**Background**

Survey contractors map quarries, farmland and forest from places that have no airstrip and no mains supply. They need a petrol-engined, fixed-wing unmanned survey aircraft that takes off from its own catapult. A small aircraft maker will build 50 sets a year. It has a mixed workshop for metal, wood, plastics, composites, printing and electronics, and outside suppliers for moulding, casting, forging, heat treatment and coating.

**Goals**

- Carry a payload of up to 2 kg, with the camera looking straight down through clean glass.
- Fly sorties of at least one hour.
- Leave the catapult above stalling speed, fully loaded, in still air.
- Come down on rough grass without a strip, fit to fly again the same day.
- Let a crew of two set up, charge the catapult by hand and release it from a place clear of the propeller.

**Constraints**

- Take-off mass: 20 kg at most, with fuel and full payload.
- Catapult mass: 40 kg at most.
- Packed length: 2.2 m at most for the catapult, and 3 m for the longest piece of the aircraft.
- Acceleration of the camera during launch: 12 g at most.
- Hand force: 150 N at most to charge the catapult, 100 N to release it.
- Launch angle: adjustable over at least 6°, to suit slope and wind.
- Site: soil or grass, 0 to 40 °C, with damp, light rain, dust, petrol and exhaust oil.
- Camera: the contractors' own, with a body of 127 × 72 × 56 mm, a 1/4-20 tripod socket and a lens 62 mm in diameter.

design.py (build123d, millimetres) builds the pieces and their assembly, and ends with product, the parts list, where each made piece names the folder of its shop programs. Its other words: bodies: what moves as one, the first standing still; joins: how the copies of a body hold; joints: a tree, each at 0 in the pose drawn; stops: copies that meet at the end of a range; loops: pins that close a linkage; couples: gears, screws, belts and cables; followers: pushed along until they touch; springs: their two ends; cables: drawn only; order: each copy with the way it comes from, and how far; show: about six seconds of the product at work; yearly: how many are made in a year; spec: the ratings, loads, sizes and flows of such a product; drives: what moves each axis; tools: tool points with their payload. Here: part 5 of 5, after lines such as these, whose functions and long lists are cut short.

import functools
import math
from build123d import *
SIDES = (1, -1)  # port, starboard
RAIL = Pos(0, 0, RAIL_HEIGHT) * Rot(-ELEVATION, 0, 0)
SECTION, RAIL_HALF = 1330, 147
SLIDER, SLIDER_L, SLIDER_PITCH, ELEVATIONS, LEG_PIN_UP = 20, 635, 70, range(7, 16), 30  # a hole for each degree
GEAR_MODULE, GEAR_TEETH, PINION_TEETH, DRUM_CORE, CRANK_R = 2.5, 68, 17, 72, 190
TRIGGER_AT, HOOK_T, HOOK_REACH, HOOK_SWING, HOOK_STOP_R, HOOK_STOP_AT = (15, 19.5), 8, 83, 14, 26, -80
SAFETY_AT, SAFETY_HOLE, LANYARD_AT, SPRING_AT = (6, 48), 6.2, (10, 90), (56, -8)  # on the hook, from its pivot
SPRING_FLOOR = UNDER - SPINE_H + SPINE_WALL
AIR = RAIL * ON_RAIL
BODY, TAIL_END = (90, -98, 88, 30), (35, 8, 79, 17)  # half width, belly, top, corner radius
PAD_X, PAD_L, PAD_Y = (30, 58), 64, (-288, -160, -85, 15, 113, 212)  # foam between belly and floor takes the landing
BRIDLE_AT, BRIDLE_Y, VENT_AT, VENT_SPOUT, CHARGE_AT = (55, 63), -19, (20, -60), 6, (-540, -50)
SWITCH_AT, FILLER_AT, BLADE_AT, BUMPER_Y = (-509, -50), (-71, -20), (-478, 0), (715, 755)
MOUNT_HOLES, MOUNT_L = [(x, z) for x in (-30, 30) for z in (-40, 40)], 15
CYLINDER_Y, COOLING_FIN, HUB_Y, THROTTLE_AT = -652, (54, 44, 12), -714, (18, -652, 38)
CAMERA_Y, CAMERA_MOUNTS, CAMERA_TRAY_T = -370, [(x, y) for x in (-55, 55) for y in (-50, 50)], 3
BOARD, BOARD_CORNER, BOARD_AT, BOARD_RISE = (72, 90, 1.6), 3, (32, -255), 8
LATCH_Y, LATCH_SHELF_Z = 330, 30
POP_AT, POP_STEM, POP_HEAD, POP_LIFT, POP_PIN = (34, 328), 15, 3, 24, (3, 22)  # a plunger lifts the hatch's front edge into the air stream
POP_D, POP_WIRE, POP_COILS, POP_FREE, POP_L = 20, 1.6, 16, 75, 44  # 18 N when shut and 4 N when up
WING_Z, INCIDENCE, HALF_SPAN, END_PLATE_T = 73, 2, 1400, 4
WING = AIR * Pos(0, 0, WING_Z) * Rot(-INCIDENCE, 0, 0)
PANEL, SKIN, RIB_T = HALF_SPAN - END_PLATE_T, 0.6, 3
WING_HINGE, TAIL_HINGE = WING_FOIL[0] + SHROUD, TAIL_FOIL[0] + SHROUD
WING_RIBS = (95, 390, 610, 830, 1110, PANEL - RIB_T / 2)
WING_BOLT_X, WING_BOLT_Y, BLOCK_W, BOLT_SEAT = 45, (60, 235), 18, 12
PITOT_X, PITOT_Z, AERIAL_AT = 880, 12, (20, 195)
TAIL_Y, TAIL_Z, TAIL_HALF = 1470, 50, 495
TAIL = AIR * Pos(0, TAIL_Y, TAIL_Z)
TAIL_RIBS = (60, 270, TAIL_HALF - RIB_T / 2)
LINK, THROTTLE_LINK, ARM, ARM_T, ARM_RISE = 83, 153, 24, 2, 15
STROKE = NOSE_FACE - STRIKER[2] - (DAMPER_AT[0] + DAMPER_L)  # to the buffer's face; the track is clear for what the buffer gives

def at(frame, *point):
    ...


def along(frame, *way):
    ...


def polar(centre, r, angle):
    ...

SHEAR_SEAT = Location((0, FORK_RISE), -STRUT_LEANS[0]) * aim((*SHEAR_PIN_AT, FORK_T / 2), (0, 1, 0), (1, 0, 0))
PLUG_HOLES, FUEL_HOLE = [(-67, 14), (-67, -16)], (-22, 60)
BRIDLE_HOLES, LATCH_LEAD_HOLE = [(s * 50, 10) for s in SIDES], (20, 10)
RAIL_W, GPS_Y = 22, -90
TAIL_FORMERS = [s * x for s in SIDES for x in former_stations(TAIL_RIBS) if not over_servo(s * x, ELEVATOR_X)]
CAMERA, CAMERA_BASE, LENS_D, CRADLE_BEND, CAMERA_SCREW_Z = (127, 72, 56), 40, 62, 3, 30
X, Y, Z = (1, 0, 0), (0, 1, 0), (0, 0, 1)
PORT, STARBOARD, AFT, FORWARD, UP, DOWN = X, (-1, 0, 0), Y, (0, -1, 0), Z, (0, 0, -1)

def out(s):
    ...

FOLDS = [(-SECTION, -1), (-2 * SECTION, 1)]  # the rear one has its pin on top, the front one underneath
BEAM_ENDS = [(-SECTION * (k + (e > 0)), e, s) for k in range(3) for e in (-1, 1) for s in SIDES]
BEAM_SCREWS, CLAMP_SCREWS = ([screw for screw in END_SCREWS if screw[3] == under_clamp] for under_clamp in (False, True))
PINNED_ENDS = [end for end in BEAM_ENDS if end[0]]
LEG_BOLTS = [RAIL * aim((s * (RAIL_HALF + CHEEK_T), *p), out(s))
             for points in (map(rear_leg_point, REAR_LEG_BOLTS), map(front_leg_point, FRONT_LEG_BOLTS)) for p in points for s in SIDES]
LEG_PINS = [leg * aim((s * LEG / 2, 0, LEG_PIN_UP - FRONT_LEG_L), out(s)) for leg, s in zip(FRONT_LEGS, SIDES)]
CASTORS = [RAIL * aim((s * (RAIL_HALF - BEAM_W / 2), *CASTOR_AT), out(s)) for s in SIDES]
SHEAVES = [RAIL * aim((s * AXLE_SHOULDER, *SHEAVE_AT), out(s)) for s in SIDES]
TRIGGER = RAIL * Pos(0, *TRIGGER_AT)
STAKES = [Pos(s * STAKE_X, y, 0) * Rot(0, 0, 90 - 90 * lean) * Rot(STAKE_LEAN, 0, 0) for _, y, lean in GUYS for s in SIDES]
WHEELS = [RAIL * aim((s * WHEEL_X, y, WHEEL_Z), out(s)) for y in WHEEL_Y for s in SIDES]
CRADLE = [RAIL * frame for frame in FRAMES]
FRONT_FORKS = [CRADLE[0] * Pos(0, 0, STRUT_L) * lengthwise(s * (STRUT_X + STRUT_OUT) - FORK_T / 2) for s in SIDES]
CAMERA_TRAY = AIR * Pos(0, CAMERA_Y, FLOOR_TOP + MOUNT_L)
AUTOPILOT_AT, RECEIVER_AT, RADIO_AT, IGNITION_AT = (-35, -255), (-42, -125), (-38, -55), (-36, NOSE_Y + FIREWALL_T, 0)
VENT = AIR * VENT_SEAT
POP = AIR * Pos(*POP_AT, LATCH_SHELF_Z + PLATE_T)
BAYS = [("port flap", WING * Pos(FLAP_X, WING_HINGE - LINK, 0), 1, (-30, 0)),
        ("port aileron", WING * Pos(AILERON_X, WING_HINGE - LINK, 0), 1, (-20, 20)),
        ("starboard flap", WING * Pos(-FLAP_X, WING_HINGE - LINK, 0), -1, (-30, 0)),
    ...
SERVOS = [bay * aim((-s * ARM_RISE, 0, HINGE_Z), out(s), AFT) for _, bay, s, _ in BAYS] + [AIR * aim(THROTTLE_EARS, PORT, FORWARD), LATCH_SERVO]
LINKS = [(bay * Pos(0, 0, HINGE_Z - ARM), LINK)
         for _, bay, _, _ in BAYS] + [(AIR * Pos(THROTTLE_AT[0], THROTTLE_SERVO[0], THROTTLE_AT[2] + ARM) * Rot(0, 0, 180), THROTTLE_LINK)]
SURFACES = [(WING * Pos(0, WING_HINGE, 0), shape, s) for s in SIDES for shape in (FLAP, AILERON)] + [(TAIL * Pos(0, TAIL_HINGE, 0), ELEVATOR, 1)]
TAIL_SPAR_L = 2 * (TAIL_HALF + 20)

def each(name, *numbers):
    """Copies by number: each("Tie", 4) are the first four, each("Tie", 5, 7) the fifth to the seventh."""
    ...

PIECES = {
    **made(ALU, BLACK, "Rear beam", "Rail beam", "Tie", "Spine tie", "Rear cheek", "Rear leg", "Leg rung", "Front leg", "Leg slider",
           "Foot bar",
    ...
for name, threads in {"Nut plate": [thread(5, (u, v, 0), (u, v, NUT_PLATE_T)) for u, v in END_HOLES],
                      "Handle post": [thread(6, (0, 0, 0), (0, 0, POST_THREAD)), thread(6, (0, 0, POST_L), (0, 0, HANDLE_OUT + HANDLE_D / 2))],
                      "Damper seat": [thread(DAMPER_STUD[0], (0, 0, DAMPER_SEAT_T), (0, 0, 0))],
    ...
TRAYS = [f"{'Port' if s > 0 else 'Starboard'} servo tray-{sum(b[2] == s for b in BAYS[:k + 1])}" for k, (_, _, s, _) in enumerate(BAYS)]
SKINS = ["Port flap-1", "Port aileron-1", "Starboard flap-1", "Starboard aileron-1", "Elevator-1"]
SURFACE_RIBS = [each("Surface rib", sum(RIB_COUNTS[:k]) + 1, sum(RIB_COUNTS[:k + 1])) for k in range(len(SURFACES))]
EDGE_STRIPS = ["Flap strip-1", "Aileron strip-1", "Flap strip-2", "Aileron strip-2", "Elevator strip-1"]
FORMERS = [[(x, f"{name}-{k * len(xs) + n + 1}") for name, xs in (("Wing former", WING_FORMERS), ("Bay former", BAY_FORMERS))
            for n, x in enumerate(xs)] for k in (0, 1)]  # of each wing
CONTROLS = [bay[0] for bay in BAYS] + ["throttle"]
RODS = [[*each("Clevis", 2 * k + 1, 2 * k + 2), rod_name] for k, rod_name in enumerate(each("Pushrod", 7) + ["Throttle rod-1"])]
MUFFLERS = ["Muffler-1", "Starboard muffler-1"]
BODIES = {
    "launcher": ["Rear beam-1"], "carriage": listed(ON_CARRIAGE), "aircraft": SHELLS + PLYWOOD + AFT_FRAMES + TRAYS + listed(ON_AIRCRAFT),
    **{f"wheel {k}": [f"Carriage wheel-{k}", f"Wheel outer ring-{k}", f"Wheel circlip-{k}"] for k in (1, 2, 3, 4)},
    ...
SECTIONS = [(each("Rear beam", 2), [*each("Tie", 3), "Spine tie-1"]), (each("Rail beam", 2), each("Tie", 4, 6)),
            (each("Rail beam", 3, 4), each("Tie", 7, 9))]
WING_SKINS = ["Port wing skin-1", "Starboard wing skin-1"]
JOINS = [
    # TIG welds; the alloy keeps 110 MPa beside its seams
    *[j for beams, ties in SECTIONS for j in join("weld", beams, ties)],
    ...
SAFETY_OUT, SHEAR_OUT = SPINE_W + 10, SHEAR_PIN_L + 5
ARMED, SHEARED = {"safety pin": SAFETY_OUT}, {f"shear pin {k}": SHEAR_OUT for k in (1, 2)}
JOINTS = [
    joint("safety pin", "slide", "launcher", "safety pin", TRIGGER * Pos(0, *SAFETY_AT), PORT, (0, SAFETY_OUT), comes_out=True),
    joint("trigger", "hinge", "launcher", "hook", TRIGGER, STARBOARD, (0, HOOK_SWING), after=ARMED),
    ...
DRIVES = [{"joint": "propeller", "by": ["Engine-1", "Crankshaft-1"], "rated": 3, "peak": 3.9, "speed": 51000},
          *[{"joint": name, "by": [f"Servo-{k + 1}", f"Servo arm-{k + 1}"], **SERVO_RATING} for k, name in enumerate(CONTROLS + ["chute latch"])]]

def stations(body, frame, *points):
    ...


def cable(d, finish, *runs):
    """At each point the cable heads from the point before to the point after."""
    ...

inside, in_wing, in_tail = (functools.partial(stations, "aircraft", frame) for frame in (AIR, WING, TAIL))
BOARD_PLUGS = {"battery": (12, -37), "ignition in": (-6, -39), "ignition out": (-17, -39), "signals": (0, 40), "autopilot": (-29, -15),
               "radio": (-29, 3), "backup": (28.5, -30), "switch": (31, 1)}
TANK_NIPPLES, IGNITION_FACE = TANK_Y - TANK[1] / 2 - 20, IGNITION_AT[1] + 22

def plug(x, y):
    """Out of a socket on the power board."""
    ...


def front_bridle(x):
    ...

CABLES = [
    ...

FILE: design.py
    # batteries, switches and charge socket, two cores each; they keep clear of the batteries' way out
    cable(6, "#c02020 rubber", inside((54, -443, -42), (58, -432, -38), (73, -414, -30), (75, -330, -24), (60, -302, -20)),
          plug(*BOARD_PLUGS["battery"])[::-1]),
    cable(3, "black rubber", inside((70, *SWITCH_AT), (68, -498, -46), (76, -470, -30), (78, -430, -14), (77, -330, -12), (70, -270, -18)),
          plug(*BOARD_PLUGS["switch"])[::-1]),
    cable(4, "#c02020 rubber", inside((-52, -456, -45), (-56, -442, -40), (-72, -420, -30), (-72, -330, -26), (-40, -308, -24), (44, -304, -28)),
          plug(*BOARD_PLUGS["backup"])[::-1]),
    cable(4, "#c02020 rubber", inside((-57, -456, -55), (-62, -446, -54), (-72, -456, -52), (-68, -490, -50), (-70, *SWITCH_AT))),
    cable(4, "#c02020 rubber",
          inside((-70, SWITCH_AT[0], SWITCH_AT[1] + 4), (-68, -496, -38), (-76, -430, -18), (-75, -330, -15), (-40, -300, -15), (14, -296, -22)),
          plug(*BOARD_PLUGS["ignition in"])[::-1]),
    cable(4, "#c02020 rubber", plug(*BOARD_PLUGS["ignition out"]),
          inside((2, -305, 0), (-14, -335, 16), (-17, -440, 16), (-17, -540, 6), (-20, IGNITION_FACE, 0))),
    *[cable(3, "#c02020 rubber", inside((-72, *CHARGE_AT), (-66, -552, -51), (-60, -570, z), *way)) for z, way in (
        (-60, [(-50, -570, -60), (-46, -560, -60)]), (-45, [(-50, -570, -45), (-46, -560, -45)]),
        (-53, [(-26, -572, -53), (-10, -540, -44), (0, -522, -42), (15, -514, -45)]))],
    # both plug leads pass the firewall to starboard; the port one crosses behind the engine
    *[cable(6, "black rubber", inside(*[(*polar((x + 18, IGNITION_FACE), 18, a), z) for a in range(0, 181, 45)], (x, -582, z), (x, -597, z), *way))
      for (x, z), way in zip(PLUG_HOLES, (
          [(-58, -612, 13), (-42, -611, 8), (-26, -603, 2), (30, -602, 0), (68, -602, 0), (83, -610, 0), (90, CYLINDER_Y + 26, 0)],
          [(-76, -611, -13), (-87, -617, -5), (-90, CYLINDER_Y + 26, 0)]))],
    cable(2, "black rubber",
          inside((-30, IGNITION_FACE, 24), (-24, -556, 40), (-19, -572, 58), (-19, -596, 58), (-20, -630, 46), (-20, -676, 32), (-8, -694, 15))),  # Hall sensor
    cable(5, "#808080 rubber", plug(*BOARD_PLUGS["signals"]), inside((10, -212, -30), (-12, -228, -36), (-18, -236, -51))),
    cable(3, "#c02020 rubber", plug(*BOARD_PLUGS["autopilot"]), inside((-8, -270, -38), (-20, -270, -43), (-22, -270, -51))),
    cable(3, "#c02020 rubber", plug(*BOARD_PLUGS["radio"]), inside((-2, -236, -26), (-8, -170, -28), (-20, -76, -42), (-30, -60, -56))),
    *[cable(3, "black rubber", inside((x, -222, -51), (x, -214, -38), *way)) for x, way in (
        (-42, [(-42, -170, -36), (-42, -146, -44), (-42, -138, -56)]), (-52, [(-58, -170, -32), (-56, -90, -36), (-46, -72, -44), (-44, -66, -56)]),
        (-32, [(-30, -180, 10), (-16, -150, 45), (-6, -132, 60), (0, GPS_Y - 26, 61)]))],
    cable(3, "black rubber", inside((-50, -288, -51), (-50, -296, -34), (-48, -312, -14), (-46, CAMERA_Y + CAMERA_BASE, -10))),  # camera trigger
    cable(2.5, "black rubber",
          inside((-38, -40, -56), (-34, -44, -30), (10, -100, -4), (70, -180, 0), (76, -300, 0), (76, -440, 0), (70, -470, 0), (80, *BLADE_AT))),
    cable(2, "black rubber", inside((-36, -106, -56), (-30, -100, -20), (4, -50, 46), (10, 20, 50), (10, 130, 50), (12, 154, 54)),
          in_wing((14, 166, 0), (16, 180, 20), (*AERIAL_AT, 37))),
    cable(3, "#d8d8c8 rubber", inside((-22, -222, -51), (-20, -205, -25), (10, -130, 36), (25, -50, 48), (25, 20, 48), (25, 120, 48),
                                      (24, 146, 52)),  # pitot hose
          in_wing((22, 157, 0), (25, 155, 18), (42, 154, 28), (70, 154, 28), (800, 154, 28), (834, 154, 28), (852, 140, 40), (860, 110, 45), (863, 80, 28),
                  (871, 62, 14), (PITOT_X, 54, PITOT_Z), (PITOT_X, 44, PITOT_Z))),
    # fuel: feed, fill, vent
    cable(5, "#d8c030 rubber",
          inside((-10, TANK_NIPPLES, 5), (-12, -40, 8), (-45, -170, 30), (-72, -260, 34), (-72, -460, 40), (-46, -506, 59), (-25, -540, 61),
                 (-24, -596, 61), (-22, -620, 52), (-12, CYLINDER_Y + 14, 44))),
    cable(5, "#d8c030 rubber", inside((0, TANK_NIPPLES, 5), (2, -50, 0), (14, -76, -10), (40, -76, -18), (60, -71, -20), (74, *FILLER_AT))),
    cable(5, "#d8c030 rubber",
          inside((10, TANK_NIPPLES, 5), (12, -32, 12), (18, -54, 6), (*VENT_AT, -30), (*VENT_AT, -70), (*VENT_AT, -92))),
    # Parachute bridle: two legs on each wing frame, so that the aircraft hangs level; the front legs are taped over the wing until it opens
    *[cable(4, "white fabric", inside((x, 304, z), (x, 330, z), (0.8 * x, 384, z))) for x, z in BRIDLE_HOLES],
    *[front_bridle(s * BRIDLE_AT[0]) for s in SIDES],
    # the air throws the hatch back, and this line draws the bag's closing pin, which frees the spring pilot chute
    cable(2, "white fabric", stations("chute hatch", AIR, (6, LATCH_Y + ARM + 15, BODY[2] - 14)), inside((14, 400, 60), (0, 440, 54))),
]


# ---------------------------------------------------------------- order of assembly
def put(copies, frame=None, way=UP, travel=60):
    copies = [copies] if isinstance(copies, str) else copies
    return {"put": copies, "from": along(frame, *way), "travel": travel} if frame else {"put": copies}


def put_by(copies, frame, *moves):
    return {"put": [copies] if isinstance(copies, str) else copies, "path": [tuple(Vector(at(frame, *m)) - frame.position) for m in moves]}


def singly(name, places, way=UP, travel=60, first=1):
    """One step a copy, each along an axis of its own place."""
    return [put(f"{name}-{first + k}", p, way, travel) for k, p in enumerate(places)]


def group(name, steps, frame=None, way=UP, travel=60):
    return [{"group": name, "steps": steps}, put(f"@{name}", frame, way, travel)]


def drive(name, screws, test):
    """The screws of a list whose beam end passes the test, one side after the other."""
    return [put([f"{name}-{k + 1}" for k, (y, e, s, _, _) in enumerate(screws) if s == side and test(y, e)], RAIL, out(side), 30) for side in SIDES]


def fit_ends(ends, outer):
    """Nut plates, what lies on the webs, and the pins and screws through both, at the listed beam ends."""
    return [*[put(f"Nut plate-{k + 1}", RAIL, (0, -e, 0), 70) for k, (y, e, s) in enumerate(BEAM_ENDS) if (y, e) in ends], *outer,
            *[put(f"Leaf pin-{k + 1}", RAIL, out(s), 20) for k, (y, e, s) in enumerate(PINNED_ENDS) if (y, e) in ends],
            *drive("Beam screw", BEAM_SCREWS, lambda y, e: (y, e) in ends)]


def both(name, frame, travel=40, first=1, sign=1):
    return [put(f"{name}-{first + k}", frame, out(sign * s), travel) for k, s in enumerate(SIDES)]


def ladder(k):
    beams, ties = SECTIONS[k]
    return [put(beams[0]), put(ties, RAIL, DOWN, 20), put(beams[1], RAIL, UP)]


def fold(k):
    y = FOLDS[k][0]
    return [*both("Fold bolt", RAIL, first=2 * k + 1), *both("Fold nut", RAIL, 20, 2 * k + 1, -1),
            *[put([f"Toggle clamp {part}-{2 * k + 1 + n}" for part in ("base", "lever", "grip", "catch")], RAIL, out(s))
              for n, s in enumerate(SIDES)], *drive("Clamp screw", CLAMP_SCREWS, lambda at_y, e: at_y == y)]


def bearing(name, k, place, travel=30):
    kind = name.split()[1].capitalize()
    steps = [put(f"{name.capitalize()}-{k}"), put([f"{kind} outer ring-{k}", f"{kind} inner ring-{k}"], place, UP, 30),
             put(f"{kind} circlip-{k}", place, UP, 20)]
    return group(f"{name} {k}", steps, place, UP, travel)


CARRIAGE_STEPS = [
    put("Carriage side-1"), put([*each("Carriage beam", 2), "Nose beam-1"], RAIL, STARBOARD), put("Carriage side-2", RAIL, STARBOARD),
    put(each("Latch lug", 2), RAIL, AFT), put("Striker plate-1", RAIL, FORWARD),
    *[step for k in (1, 2)
      for step in group(f"cradle frame {k}",
                        [put(f"Cradle strut-{2 * k - 1}"), put(each("Cradle rung", 2 * k - 1, 2 * k), RAIL, STARBOARD),
                         put(f"Cradle strut-{2 * k}", RAIL, STARBOARD), put(each(("Front fork", "Rear fork")[k - 1], 2), CRADLE[k - 1]),
                         put(each("Strut socket", 2 * k - 1, 2 * k), CRADLE[k - 1], DOWN)],
                        CRADLE[k - 1])],
    put("Cradle stay-1", RAIL, PORT), put(each("Saddle", 2), AIR, UP, 120), put("Cradle stay-2", RAIL, STARBOARD),
    put(each("Cradle gusset", 2), AIR, UP),
    put(["Roller hub-1", "Latch roller-1"], RAIL, AFT), put("Roller bolt-1", RAIL, PORT), put("Roller nut-1", RAIL, STARBOARD, 30),
    put(each("Eye sleeve", 2), RAIL, FORWARD, 40), put(each("Cord eye", 2), RAIL, FORWARD), put(each("Eye washer", 2), RAIL, AFT, 20),
    put(each("Eye nut", 2), RAIL, AFT, 20), put(each("Cord shackle", 2), RAIL, FORWARD, 40), *both("Shackle pin", RAIL),
    *singly("Wheel spacer", WHEELS), *[step for k, p in enumerate(WHEELS) for step in bearing("carriage wheel", k + 1, p)],
    *singly("Wheel bolt", WHEELS), *singly("Wheel nut", WHEELS, DOWN, 20)]
HEAD_STEPS = [
    put("Head cheek-1"), put("Head beam-1", RAIL, STARBOARD), put("Head cheek-2", RAIL, STARBOARD),
    put(each("Cord keeper", 3), RAIL, PORT, 90), put(each("Cord keeper", 4, 6), RAIL, STARBOARD, 90),
    put("Damper post-1", RAIL, UP), put("Damper seat-1", RAIL, AFT),
    {"group": "axle", "steps": [put("Sheave axle-1"), *[step for k, p in enumerate(SHEAVES) for step in bearing("cord sheave", k + 1, p, 100)],
                                *singly("Axle sleeve", SHEAVES, UP, 80)]}, put_by("@axle", RAIL, (0, 60, -23), (0, 0, -180)),
    *both("Axle bolt", RAIL), put("Damper body-1", RAIL, AFT)]
MIDDLE_STEPS = [
    *ladder(1), *fit_ends([(-SECTION, -1), (-2 * SECTION, 1)], both("Hinge leaf", RAIL, first=3) + both("Hinge leaf", RAIL, first=5)),
    *both("Strap stud", RAIL, 20), *both("Stud nut", RAIL, sign=-1)]
FRONT_STEPS = [
    *ladder(2),
    *fit_ends([(-2 * SECTION, -1), (-3 * SECTION, 1)], both("Hinge leaf", RAIL, first=7) + group("head", HEAD_STEPS, RAIL, FORWARD, 300)),
    *both("Strap stud", RAIL, 20, 3), *both("Stud nut", RAIL, 40, 3, -1)]
LAUNCHER_STEPS = [
    *ladder(0), put("Spine-1", RAIL, DOWN), put(each("Castor cheek", 4), RAIL, DOWN, 80), put("Winch plate-1", RAIL, AFT),
    put("Fairlead shelf-1", RAIL, UP),
    put(["Stop bar-1", *each("Trigger cheek", 2)], RAIL, UP, 130),
    *fit_ends([(0, -1), (-SECTION, 1)], both("Rear cheek", RAIL) + both("Hinge leaf", RAIL)),
    *group("rear legs", [put("Rear leg-1"), put("Leg rung-1", RAIL, STARBOARD), put("Rear leg-2", RAIL, STARBOARD),
                         put("Foot bar-2", Pos(), DOWN, 20), *singly("Leg sleeve", LEG_BOLTS[:4], UP, 30)], RAIL, FORWARD, 200),
    *singly("Leg bolt", LEG_BOLTS[:4]), *singly("Leg washer", LEG_BOLTS[:4], DOWN, 25), *singly("Leg nut", LEG_BOLTS[:4], DOWN, 25),
    *[step for k in (1, 2)
      for step in group(f"castor {k}", [put(f"Transport wheel-{k}"), put(f"Castor spacer-{k}", CASTORS[k - 1], UP, 30)], RAIL, DOWN, 80)],
      *singly("Castor bolt", CASTORS), *singly("Castor nut", CASTORS, DOWN, 20),
    put(each("Handle post", 2), RAIL, PORT), put(each("Post screw", 2), RAIL, STARBOARD, 60), put("Handle-1", RAIL, AFT, 600),
    put(each("Post grub", 2), RAIL, PORT, 20), put("Handle plug-1", RAIL, FORWARD, 20), put("Handle plug-2", RAIL, AFT, 20),
    put(each("Strap stud", 5, 6), RAIL, STARBOARD, 20), put(each("Stud nut", 5, 6), RAIL, PORT, 40), put(each("Rear buffer", 2), RAIL, FORWARD, 30),
    put(["Winch frame-1", "Winch drum-1", "Winch crank-1", "Winch grip-1"], RAIL, AFT), put(each("Winch bolt", 4), RAIL, FORWARD, 30),
    *group("carriage", CARRIAGE_STEPS, RAIL, FORWARD, SECTION),
    put("Trigger spring-1", RAIL, UP, 130),
    *group("hook", [put("Trigger hook-1"), put("Hook bush-1", RAIL, PORT, 30), *both("Hook spacer", RAIL, 20)], RAIL, UP, 120),
    put(["Hook bolt-1", "Trigger stop pin-1", "Safety pin-1"], RAIL, PORT, 65), put("Hook nut-1", RAIL, STARBOARD, 20),
    put(["Fairlead-1", "Fairlead sheave-1"], RAIL, UP), put(each("Fairlead screw", 2), RAIL, UP), put(each("Fairlead nut", 2), RAIL, DOWN, 20),
    *group("middle section", MIDDLE_STEPS, RAIL, FORWARD), *fold(0), *group("front section", FRONT_STEPS, RAIL, FORWARD), *fold(1),
    *group("front legs", [put("Front leg-1"), put("Leg rung-2", RAIL, STARBOARD), put("Front leg-2", RAIL, STARBOARD),
                          *singly("Leg sleeve", LEG_BOLTS[4:], UP, 30, 5),
                          *group("front foot", [put("Foot bar-1"), put(each("Leg slider", 2), Pos())], Pos(), DOWN, SLIDER_L),
                          *singly("Leg pin", LEG_PINS)], RAIL, DOWN, 100),
    *singly("Leg bolt", LEG_BOLTS[4:], first=5), *singly("Leg washer", LEG_BOLTS[4:], DOWN, 20, 5), *singly("Leg nut", LEG_BOLTS[4:], DOWN, 20, 5),
    *singly("Ground stake", STAKES), put("Lanyard toggle-1", Pos())]


def servo(k, travel=50):
    return [put([f"Servo-{k + 1}", f"Servo arm-{k + 1}"], *((BAYS[k][1], UP) if k < len(BAYS) else (SERVOS[k], UP)), travel),
            put(each("Servo screw", 4 * k + 1, 4 * k + 4), SERVOS[k], UP, 15)]


def pushrod(k):
    (near, far, link), place = RODS[k], LINKS[k][0]
    return [put(link), put(f"Clevis nut-{2 * k + 1}", place, FORWARD, 20), put(f"Clevis nut-{2 * k + 2}", place, AFT, 20),
            put(near, place, FORWARD, 20), put(far, place, AFT, 20)]


def linkage(k):
    place = LINKS[k][0]
    return [*group(f"{CONTROLS[k]} rod", pushrod(k), place, DOWN, 30), put(each("Clevis pin", 2 * k + 1, 2 * k + 2), place, X, 10)]


def bay(k):
    return [*group(f"{CONTROLS[k]} servo", [put(TRAYS[k]), *servo(k)], BAYS[k][1], DOWN, 40),
            put(each("Tray screw", 2 * k + 1, 2 * k + 2), BAYS[k][1], DOWN, 20), *linkage(k)]


def surface(k):
    """Strip and ribs are glued in a jig, on a rod through the hinge holes; the skin is sprung open and closed over them."""
    place = SURFACES[k][0]
    return group(CONTROLS[k], [put(EDGE_STRIPS[k]), put(SURFACE_RIBS[k], place, FORWARD, 20), put(SKINS[k], place, FORWARD, 110),
                               put(f"Horn-{k + 1}", place, DOWN, 30)], place, AFT)


def threaded(parts, frame, s, end):
    """Ribs go onto their spars from the tip, the innermost first."""
    return [put(name, frame, out(s), end - x + 30) for x, name in sorted(parts)]


def wing(k):
    """The skin is sprung open, laid round the glued frame from the nose, and closed on the web."""
    s = SIDES[k - 1]
    ribs = [(WING_BOLT_X, f"Wing block-{k}"), *zip(WING_RIBS, each("Wing rib", 6 * k - 5, 6 * k)), *FORMERS[k - 1]]
    ribs += [(PITOT_X, "Pitot block-1")] * (s > 0)
    return [put(f"Root rib-{k}"), put([f"Main spar-{k}", f"Rear spar-{k}"], WING, out(s), 20), *threaded(ribs, WING, s, PANEL),
            put(each("Servo frame", 2 * k - 1, 2 * k), WING, DOWN, 30), put(f"Wing web-{k}", WING, AFT, 30),
            put(WING_SKINS[k - 1], WING, FORWARD, WING_HINGE), put(each("Bolt bush", 2 * k - 1, 2 * k), WING), put(f"End plate-{k}", WING, out(s), 20),
            *surface(2 * k - 2), *surface(2 * k - 1), put(f"Wing hinge rod-{k}", WING, out(s), HALF_SPAN), *bay(2 * k - 2), *bay(2 * k - 1)]


TAIL_FRAME = [(0, "Tail block-1"), *zip([s * x for s in SIDES for x in TAIL_RIBS], each("Tail rib", 6)),
              *zip(TAIL_FORMERS, each("Tail former", len(TAIL_FORMERS)))]
TAIL_STEPS = [
    put("Tail spar-1"), *threaded([(x, name) for x, name in TAIL_FRAME if x >= 0], TAIL, 1, TAIL_HALF + 20),
    *threaded([(-x, name) for x, name in TAIL_FRAME if x < 0], TAIL, -1, TAIL_HALF + 20), put("Servo frame-5", TAIL, DOWN, 30),
    *both("Small tee nut", TAIL, 10, 19, -1),
    put("Tail web-1", TAIL, AFT, 30), put("Tail skin-1", TAIL, FORWARD, TAIL_HINGE), put(each("Bolt bush", 5, 6), TAIL), *surface(4),
    put("Elevator hinge rod-1", TAIL, PORT, TAIL_SPAR_L), *bay(4),
    *[step for k, name in enumerate(("Port fin", "Starboard fin"))
      for step in group(name.lower(), [put(f"{name}-1"), put(f"Rudder-{k + 1}", TAIL, AFT), put(f"Rudder hinge rod-{k + 1}", TAIL, UP, 180),
                                       *bay(5 + k)], TAIL, out(SIDES[k]), 40)], *both("Fin screw", TAIL)]


def through_hatch(name, y, lift=2):
    return put_by(name, AIR, (0, 0, lift), (0, -330 - y, 0), (0, 0, 200))


AIRCRAFT_STEPS = [
    put("Floor-1"), put(each("End stop", 6), AIR, UP, 20), put("Bay frame-1", AIR, FORWARD, 450),
    put(each("Camera tee nut", 4) + each("Small tee nut", 11, 14), AIR, DOWN, 20),
    put(each("Small tee nut", 9, 10), AIR, UP, 20),
    put("Front wing frame-1", AIR, AFT, 340), put("Divider-1", AIR, UP), put("Firewall-1", AIR, FORWARD), *servo(7),
    put_by("Fuel tank-1", AIR, (0, 0, 13), (0, 10, 0), (0, 0, 160)), {"put": each("Tank strap", 2), "in_place": "wound"},
    *group("wing plate", [put("Wing plate-1"), put(each("Wing tee nut", 4), WING, DOWN, 20)], WING, AFT, 20), put("Rear wing frame-1", AIR, AFT, 20),
    put(["Latch shelf-1", "Chute floor-1"], AIR, AFT, 20), *servo(8), put("Chute frame-1", AIR, AFT, 20),
    *[step for k, s in enumerate(SIDES)
      for step in group(f"side frame {k + 1}", [put(f"Side frame-{k + 1}"), put(each("Small tee nut", 4 * k + 1, 4 * k + 4), AIR, out(-s), 10),
                                                put([f"Lug pad-{k + 1}", f"Lug pad-{k + 3}"], AIR, out(-s), 10)], AIR, out(s), 40)],
    *[step for k in (1, 2)
      for step in group(f"hatch rail {k}", [put(f"Cross rail-{k}"), put(each("Small tee nut", 13 + 2 * k, 14 + 2 * k), AIR, DOWN, 10)], AIR, UP)],
    put("Cross rail-3", AIR, UP), put("Satellite receiver-1", AIR, UP), put(["Keel strip-1", *each("Crush pad", 2 * len(PAD_Y))], AIR, DOWN, 30),
    put("Boom frame-1", AIR, UP, 20),
    *group("tail seat", [put("Tail plate-1"), put(each("Wing tee nut", 5, 6), TAIL, DOWN, 20), put("Tail frame-1", AIR, FORWARD, 20),
                         put("End frame-1", AIR, AFT, 20)], AIR, UP, 40), put("Back strip-1", AIR, UP, 20),
    put("Port shell-1", AIR, PORT, 100), put(each("Nose strip", 2), AIR, STARBOARD, 100), put("Starboard shell-1", AIR, STARBOARD, 100),
    *both("Launch lug", AIR), *both("Launch lug", AIR, first=3),
    *[put_by(f"Lug {part}-{k + 1}", AIR, (-20 * SIDES[k % 2], 0, 0), (0, (-70, 70)[k // 2], 0), (0, 0, 200)) for part in ("washer", "nut")
      for k in range(4)],
    put("Port bumper-1", AIR, (1, 0, -1), 20), put("Starboard bumper-1", AIR, (-1, 0, -1), 20), *both("Switch", AIR),
    put(["Fuel filler-1", "Telemetry aerial-1"], AIR, PORT, 30),
    *[put_by(f"Switch nut-{k + 1}", AIR, (-24 * s, 0, 0), (0, 60, 0), (0, 0, 200)) for k, s in enumerate(SIDES)],
    put("Charge socket-1", AIR, STARBOARD, 30), put_by("Switch nut-3", AIR, (24, 0, 0), (0, 90, 0), (0, 0, 200)),
    put_by("Filler nut-1", AIR, (-30, 0, 0), (0, -200, 0), (0, 0, 200)),
    put(["Grommet-1", *each("Split grommet", 2)], AIR, FORWARD, 20), put("Vent nipple-1", VENT, UP, 20),
    put(each("Engine isolator", 4), AIR, FORWARD, 30),
    *[put_by(f"Firewall {part}-{k + 1}", AIR, (0, 12, 0), (0, 0, -22 * (z > 0)), (0, 72, 0), (x, 0, 0), (0, 0, 150))
      for part in ("washer", "nut") for k, (x, z) in enumerate(MOUNT_HOLES)],
    *group("throttle rod", pushrod(7), AIR, FORWARD, 120),
    put(["Engine-1", *each("Cylinder", 2), *MUFFLERS, "Crankshaft-1", "Throttle lever-1"], AIR, FORWARD, 40), *both("Plug cap", AIR, 20),
    *[put_by(f"Engine nut-{k + 1}", AIR, (0, -8, 0), (0, 0, z * 2)) for k, (x, z) in enumerate(MOUNT_HOLES)],
    put(each("Clevis pin", 15, 16), AIR, PORT, 10),
    put_by("Ignition unit-1", AIR, (0, 15, 0), (0, 0, -10), (0, 140, 0), (0, 0, 160)),
    through_hatch("Telemetry radio-1", RADIO_AT[1]), through_hatch("Receiver-1", RECEIVER_AT[1]),
    put("Autopilot-1", AIR, UP, 200), put(each("Board spacer", 4), AIR, UP, 200), through_hatch("Power board-1", BOARD_AT[1], 20),
    put(each("Board screw", 4), AIR, UP, 200), put(each("Camera isolator", 4), AIR, UP, 200),
    *group("camera", [put("Camera tray-1"), put(each("Camera pad", 2), AIR), put("Camera-1", AIR), put("Camera screw-1", AIR, AFT, 20)], AIR, UP, 200),
    put(each("Camera nut", 4), AIR, UP, 200),
    # the batteries pass over the camera, which stays in
    put_by("Flight battery-1", AIR, (0, 0, 58), (6.5, 0, 0), (0, 0, 20), (0, 135, 0), (0, 0, 150)),
    *[put_by(f"{name} battery-1", AIR, (0, 0, 14), (-2, 20, 0), (0, 0, lift), (0, 115, 0), (0, 0, 150)) for name, lift in (("Ignition", 66), ("Backup", 46))],
    {"put": each("Flight battery strap", 2) + each("Ignition battery strap", 2), "in_place": "wound"},
    *group("belly plate", [put("Belly plate-1"), put("Camera window-1", AIR, UP, 30)], AIR, DOWN), put(each("Belly screw", 2), AIR, DOWN, 40),
    put("Front hatch-1", AIR), put(each("Hatch screw", 4), AIR),
    put("Upper cowl-1", AIR, UP, 120), put("Lower cowl-1", AIR, DOWN, 120), put(each("Cowl screw", 4), AIR, PORT, 20),
    put(each("Cowl screw", 5, 8), AIR, STARBOARD, 20),
    *[put(name, AIR, FORWARD, 120) for name in ("Spinner plate-1", "Propeller-1", "Propeller nut-1", "Spinner-1", "Spinner screw-1")],
    put("Hatch spring-1", AIR), put("Hatch plunger-1", AIR, UP, 130), put_by("Plunger pin-1", AIR, (0, 45, 0), (0, 0, 100)),
    put("Parachute-1", AIR, UP, 200),
    put_by("Chute hatch-1", AIR, (11, 0, 0), (0, 0, 80)),
    put("Hatch hinge-1", AIR, UP, 20), put("Hatch pin-1", AIR, PORT, 50),
    *group("tail", TAIL_STEPS, AIR, UP), put(each("Wing bolt", 5, 6), TAIL, UP),
    *group("wing", [*wing(1), put("Pitot-1", WING, FORWARD), put("Whip aerial-1", WING, UP, 20),
                    put(["Wing joiner-1", "Incidence pin-1"], WING, STARBOARD, 420), *group("starboard wing", wing(2), WING, STARBOARD, 420)], WING,
           UP),
    put(each("Wing bolt", 4), WING, UP, 80)]

product = {
    "name": "Fixed-wing survey UAV on a bungee catapult",
    "yearly": 50,
    "pieces": PIECES,
    "bodies": BODIES,
    "joins": JOINS,
    "joints": JOINTS,
    "loops": [{"between": [f"{name} rod", name], "at": at(p, 0, length, 0), "axis": along(p, *X)} for name, (p, length) in zip(CONTROLS, LINKS)],
    "couples": [{"follows": "drum", "drive": "winch", "ratio": -PINION_TEETH / GEAR_TEETH, "between": ["Winch drum-1", "Winch crank-1"]}],
    "followers": [{"joint": "hatch plunger", "between": ["Hatch plunger-1", "Chute hatch-1"], "toward": 1}],
    "stops": [{"joint": "launch", "at": 0, "between": ["Carriage side-1", "Rear buffer-1"]},
              {"joint": "launch", "at": STROKE, "between": ["Striker plate-1", "Damper body-1"]},
              {"joint": "release", "at": 0, "between": ["Launch lug-1", "Front fork-1"]},
              {"joint": "hatch plunger", "at": POP_LIFT, "between": ["Plunger pin-1", "Latch shelf-1"]},
              *[{"joint": "trigger", "at": a, "between": ["Trigger hook-1", "Trigger stop pin-1"]} for a in (0, HOOK_SWING)]],
    "springs": [{"copy": "Trigger spring-1", "from": ["launcher", at(RAIL, 0, TRIGGER_AT[0] + SPRING_AT[0], SPRING_FLOOR)],
                 "to": ["hook", at(TRIGGER, 0, *SPRING_AT)]},
                {"copy": "Hatch spring-1", "from": ["aircraft", at(POP, 0, 0, 0)], "to": ["hatch plunger", at(POP, 0, 0, POP_L)]}],
    "drives": DRIVES,
    "tools": [{"on": "Camera tray-1", "at": at(CAMERA_TRAY, 0, 0, 0), "payload_kg": 2}],
    "cables": CABLES,
    "order": [*LAUNCHER_STEPS, *group("aircraft", AIRCRAFT_STEPS, RAIL, FORWARD, 2100),
              *singly("Shear pin", [p * SHEAR_SEAT for p in FRONT_FORKS], UP, SHEAR_OUT)],
    "show": [{"move": {"winch": -1440, "propeller": 1440, "throttle": 30}, "seconds": 1.2, "steady": True},
             {"move": {"port aileron": 20, "starboard aileron": -20, "elevator": 20, "port rudder": 25, "starboard rudder": -25, "port flap": -30,
                       "starboard flap": -30, "propeller": 2880}, "seconds": 1},
             {"move": {"port aileron": 0, "starboard aileron": 0, "elevator": 5, "port rudder": 0, "starboard rudder": 0, "port flap": -10,
                       "starboard flap": -10, **ARMED, "propeller": 4320}, "seconds": 1},
             {"move": {"trigger": HOOK_SWING, "propeller": 5040}, "seconds": 0.4},
             {"move": {"launch": STROKE, "propeller": 7200}, "seconds": 1.6, "steady": True},
             {"move": {**SHEARED, "propeller": 7380}, "seconds": 0.1, "steady": True},
             {"move": {"release": 2100, "propeller": 8640}, "seconds": 1, "steady": True}],
    "spec": {"grams": 50000,  # estimate: 14 kg aircraft without fuel, 36 kg launcher with its carriage, cords and guys, without stakes
             "volts": 6.6, "hot": {"Engine-1": 80, **dict.fromkeys(each("Cylinder", 2), 150), **dict.fromkeys(MUFFLERS, 220)},
             "loads": [{"on": eye, "newtons": 930, "way": along(RAIL, *FORWARD)} for eye in each("Cord eye", 2)]},
}
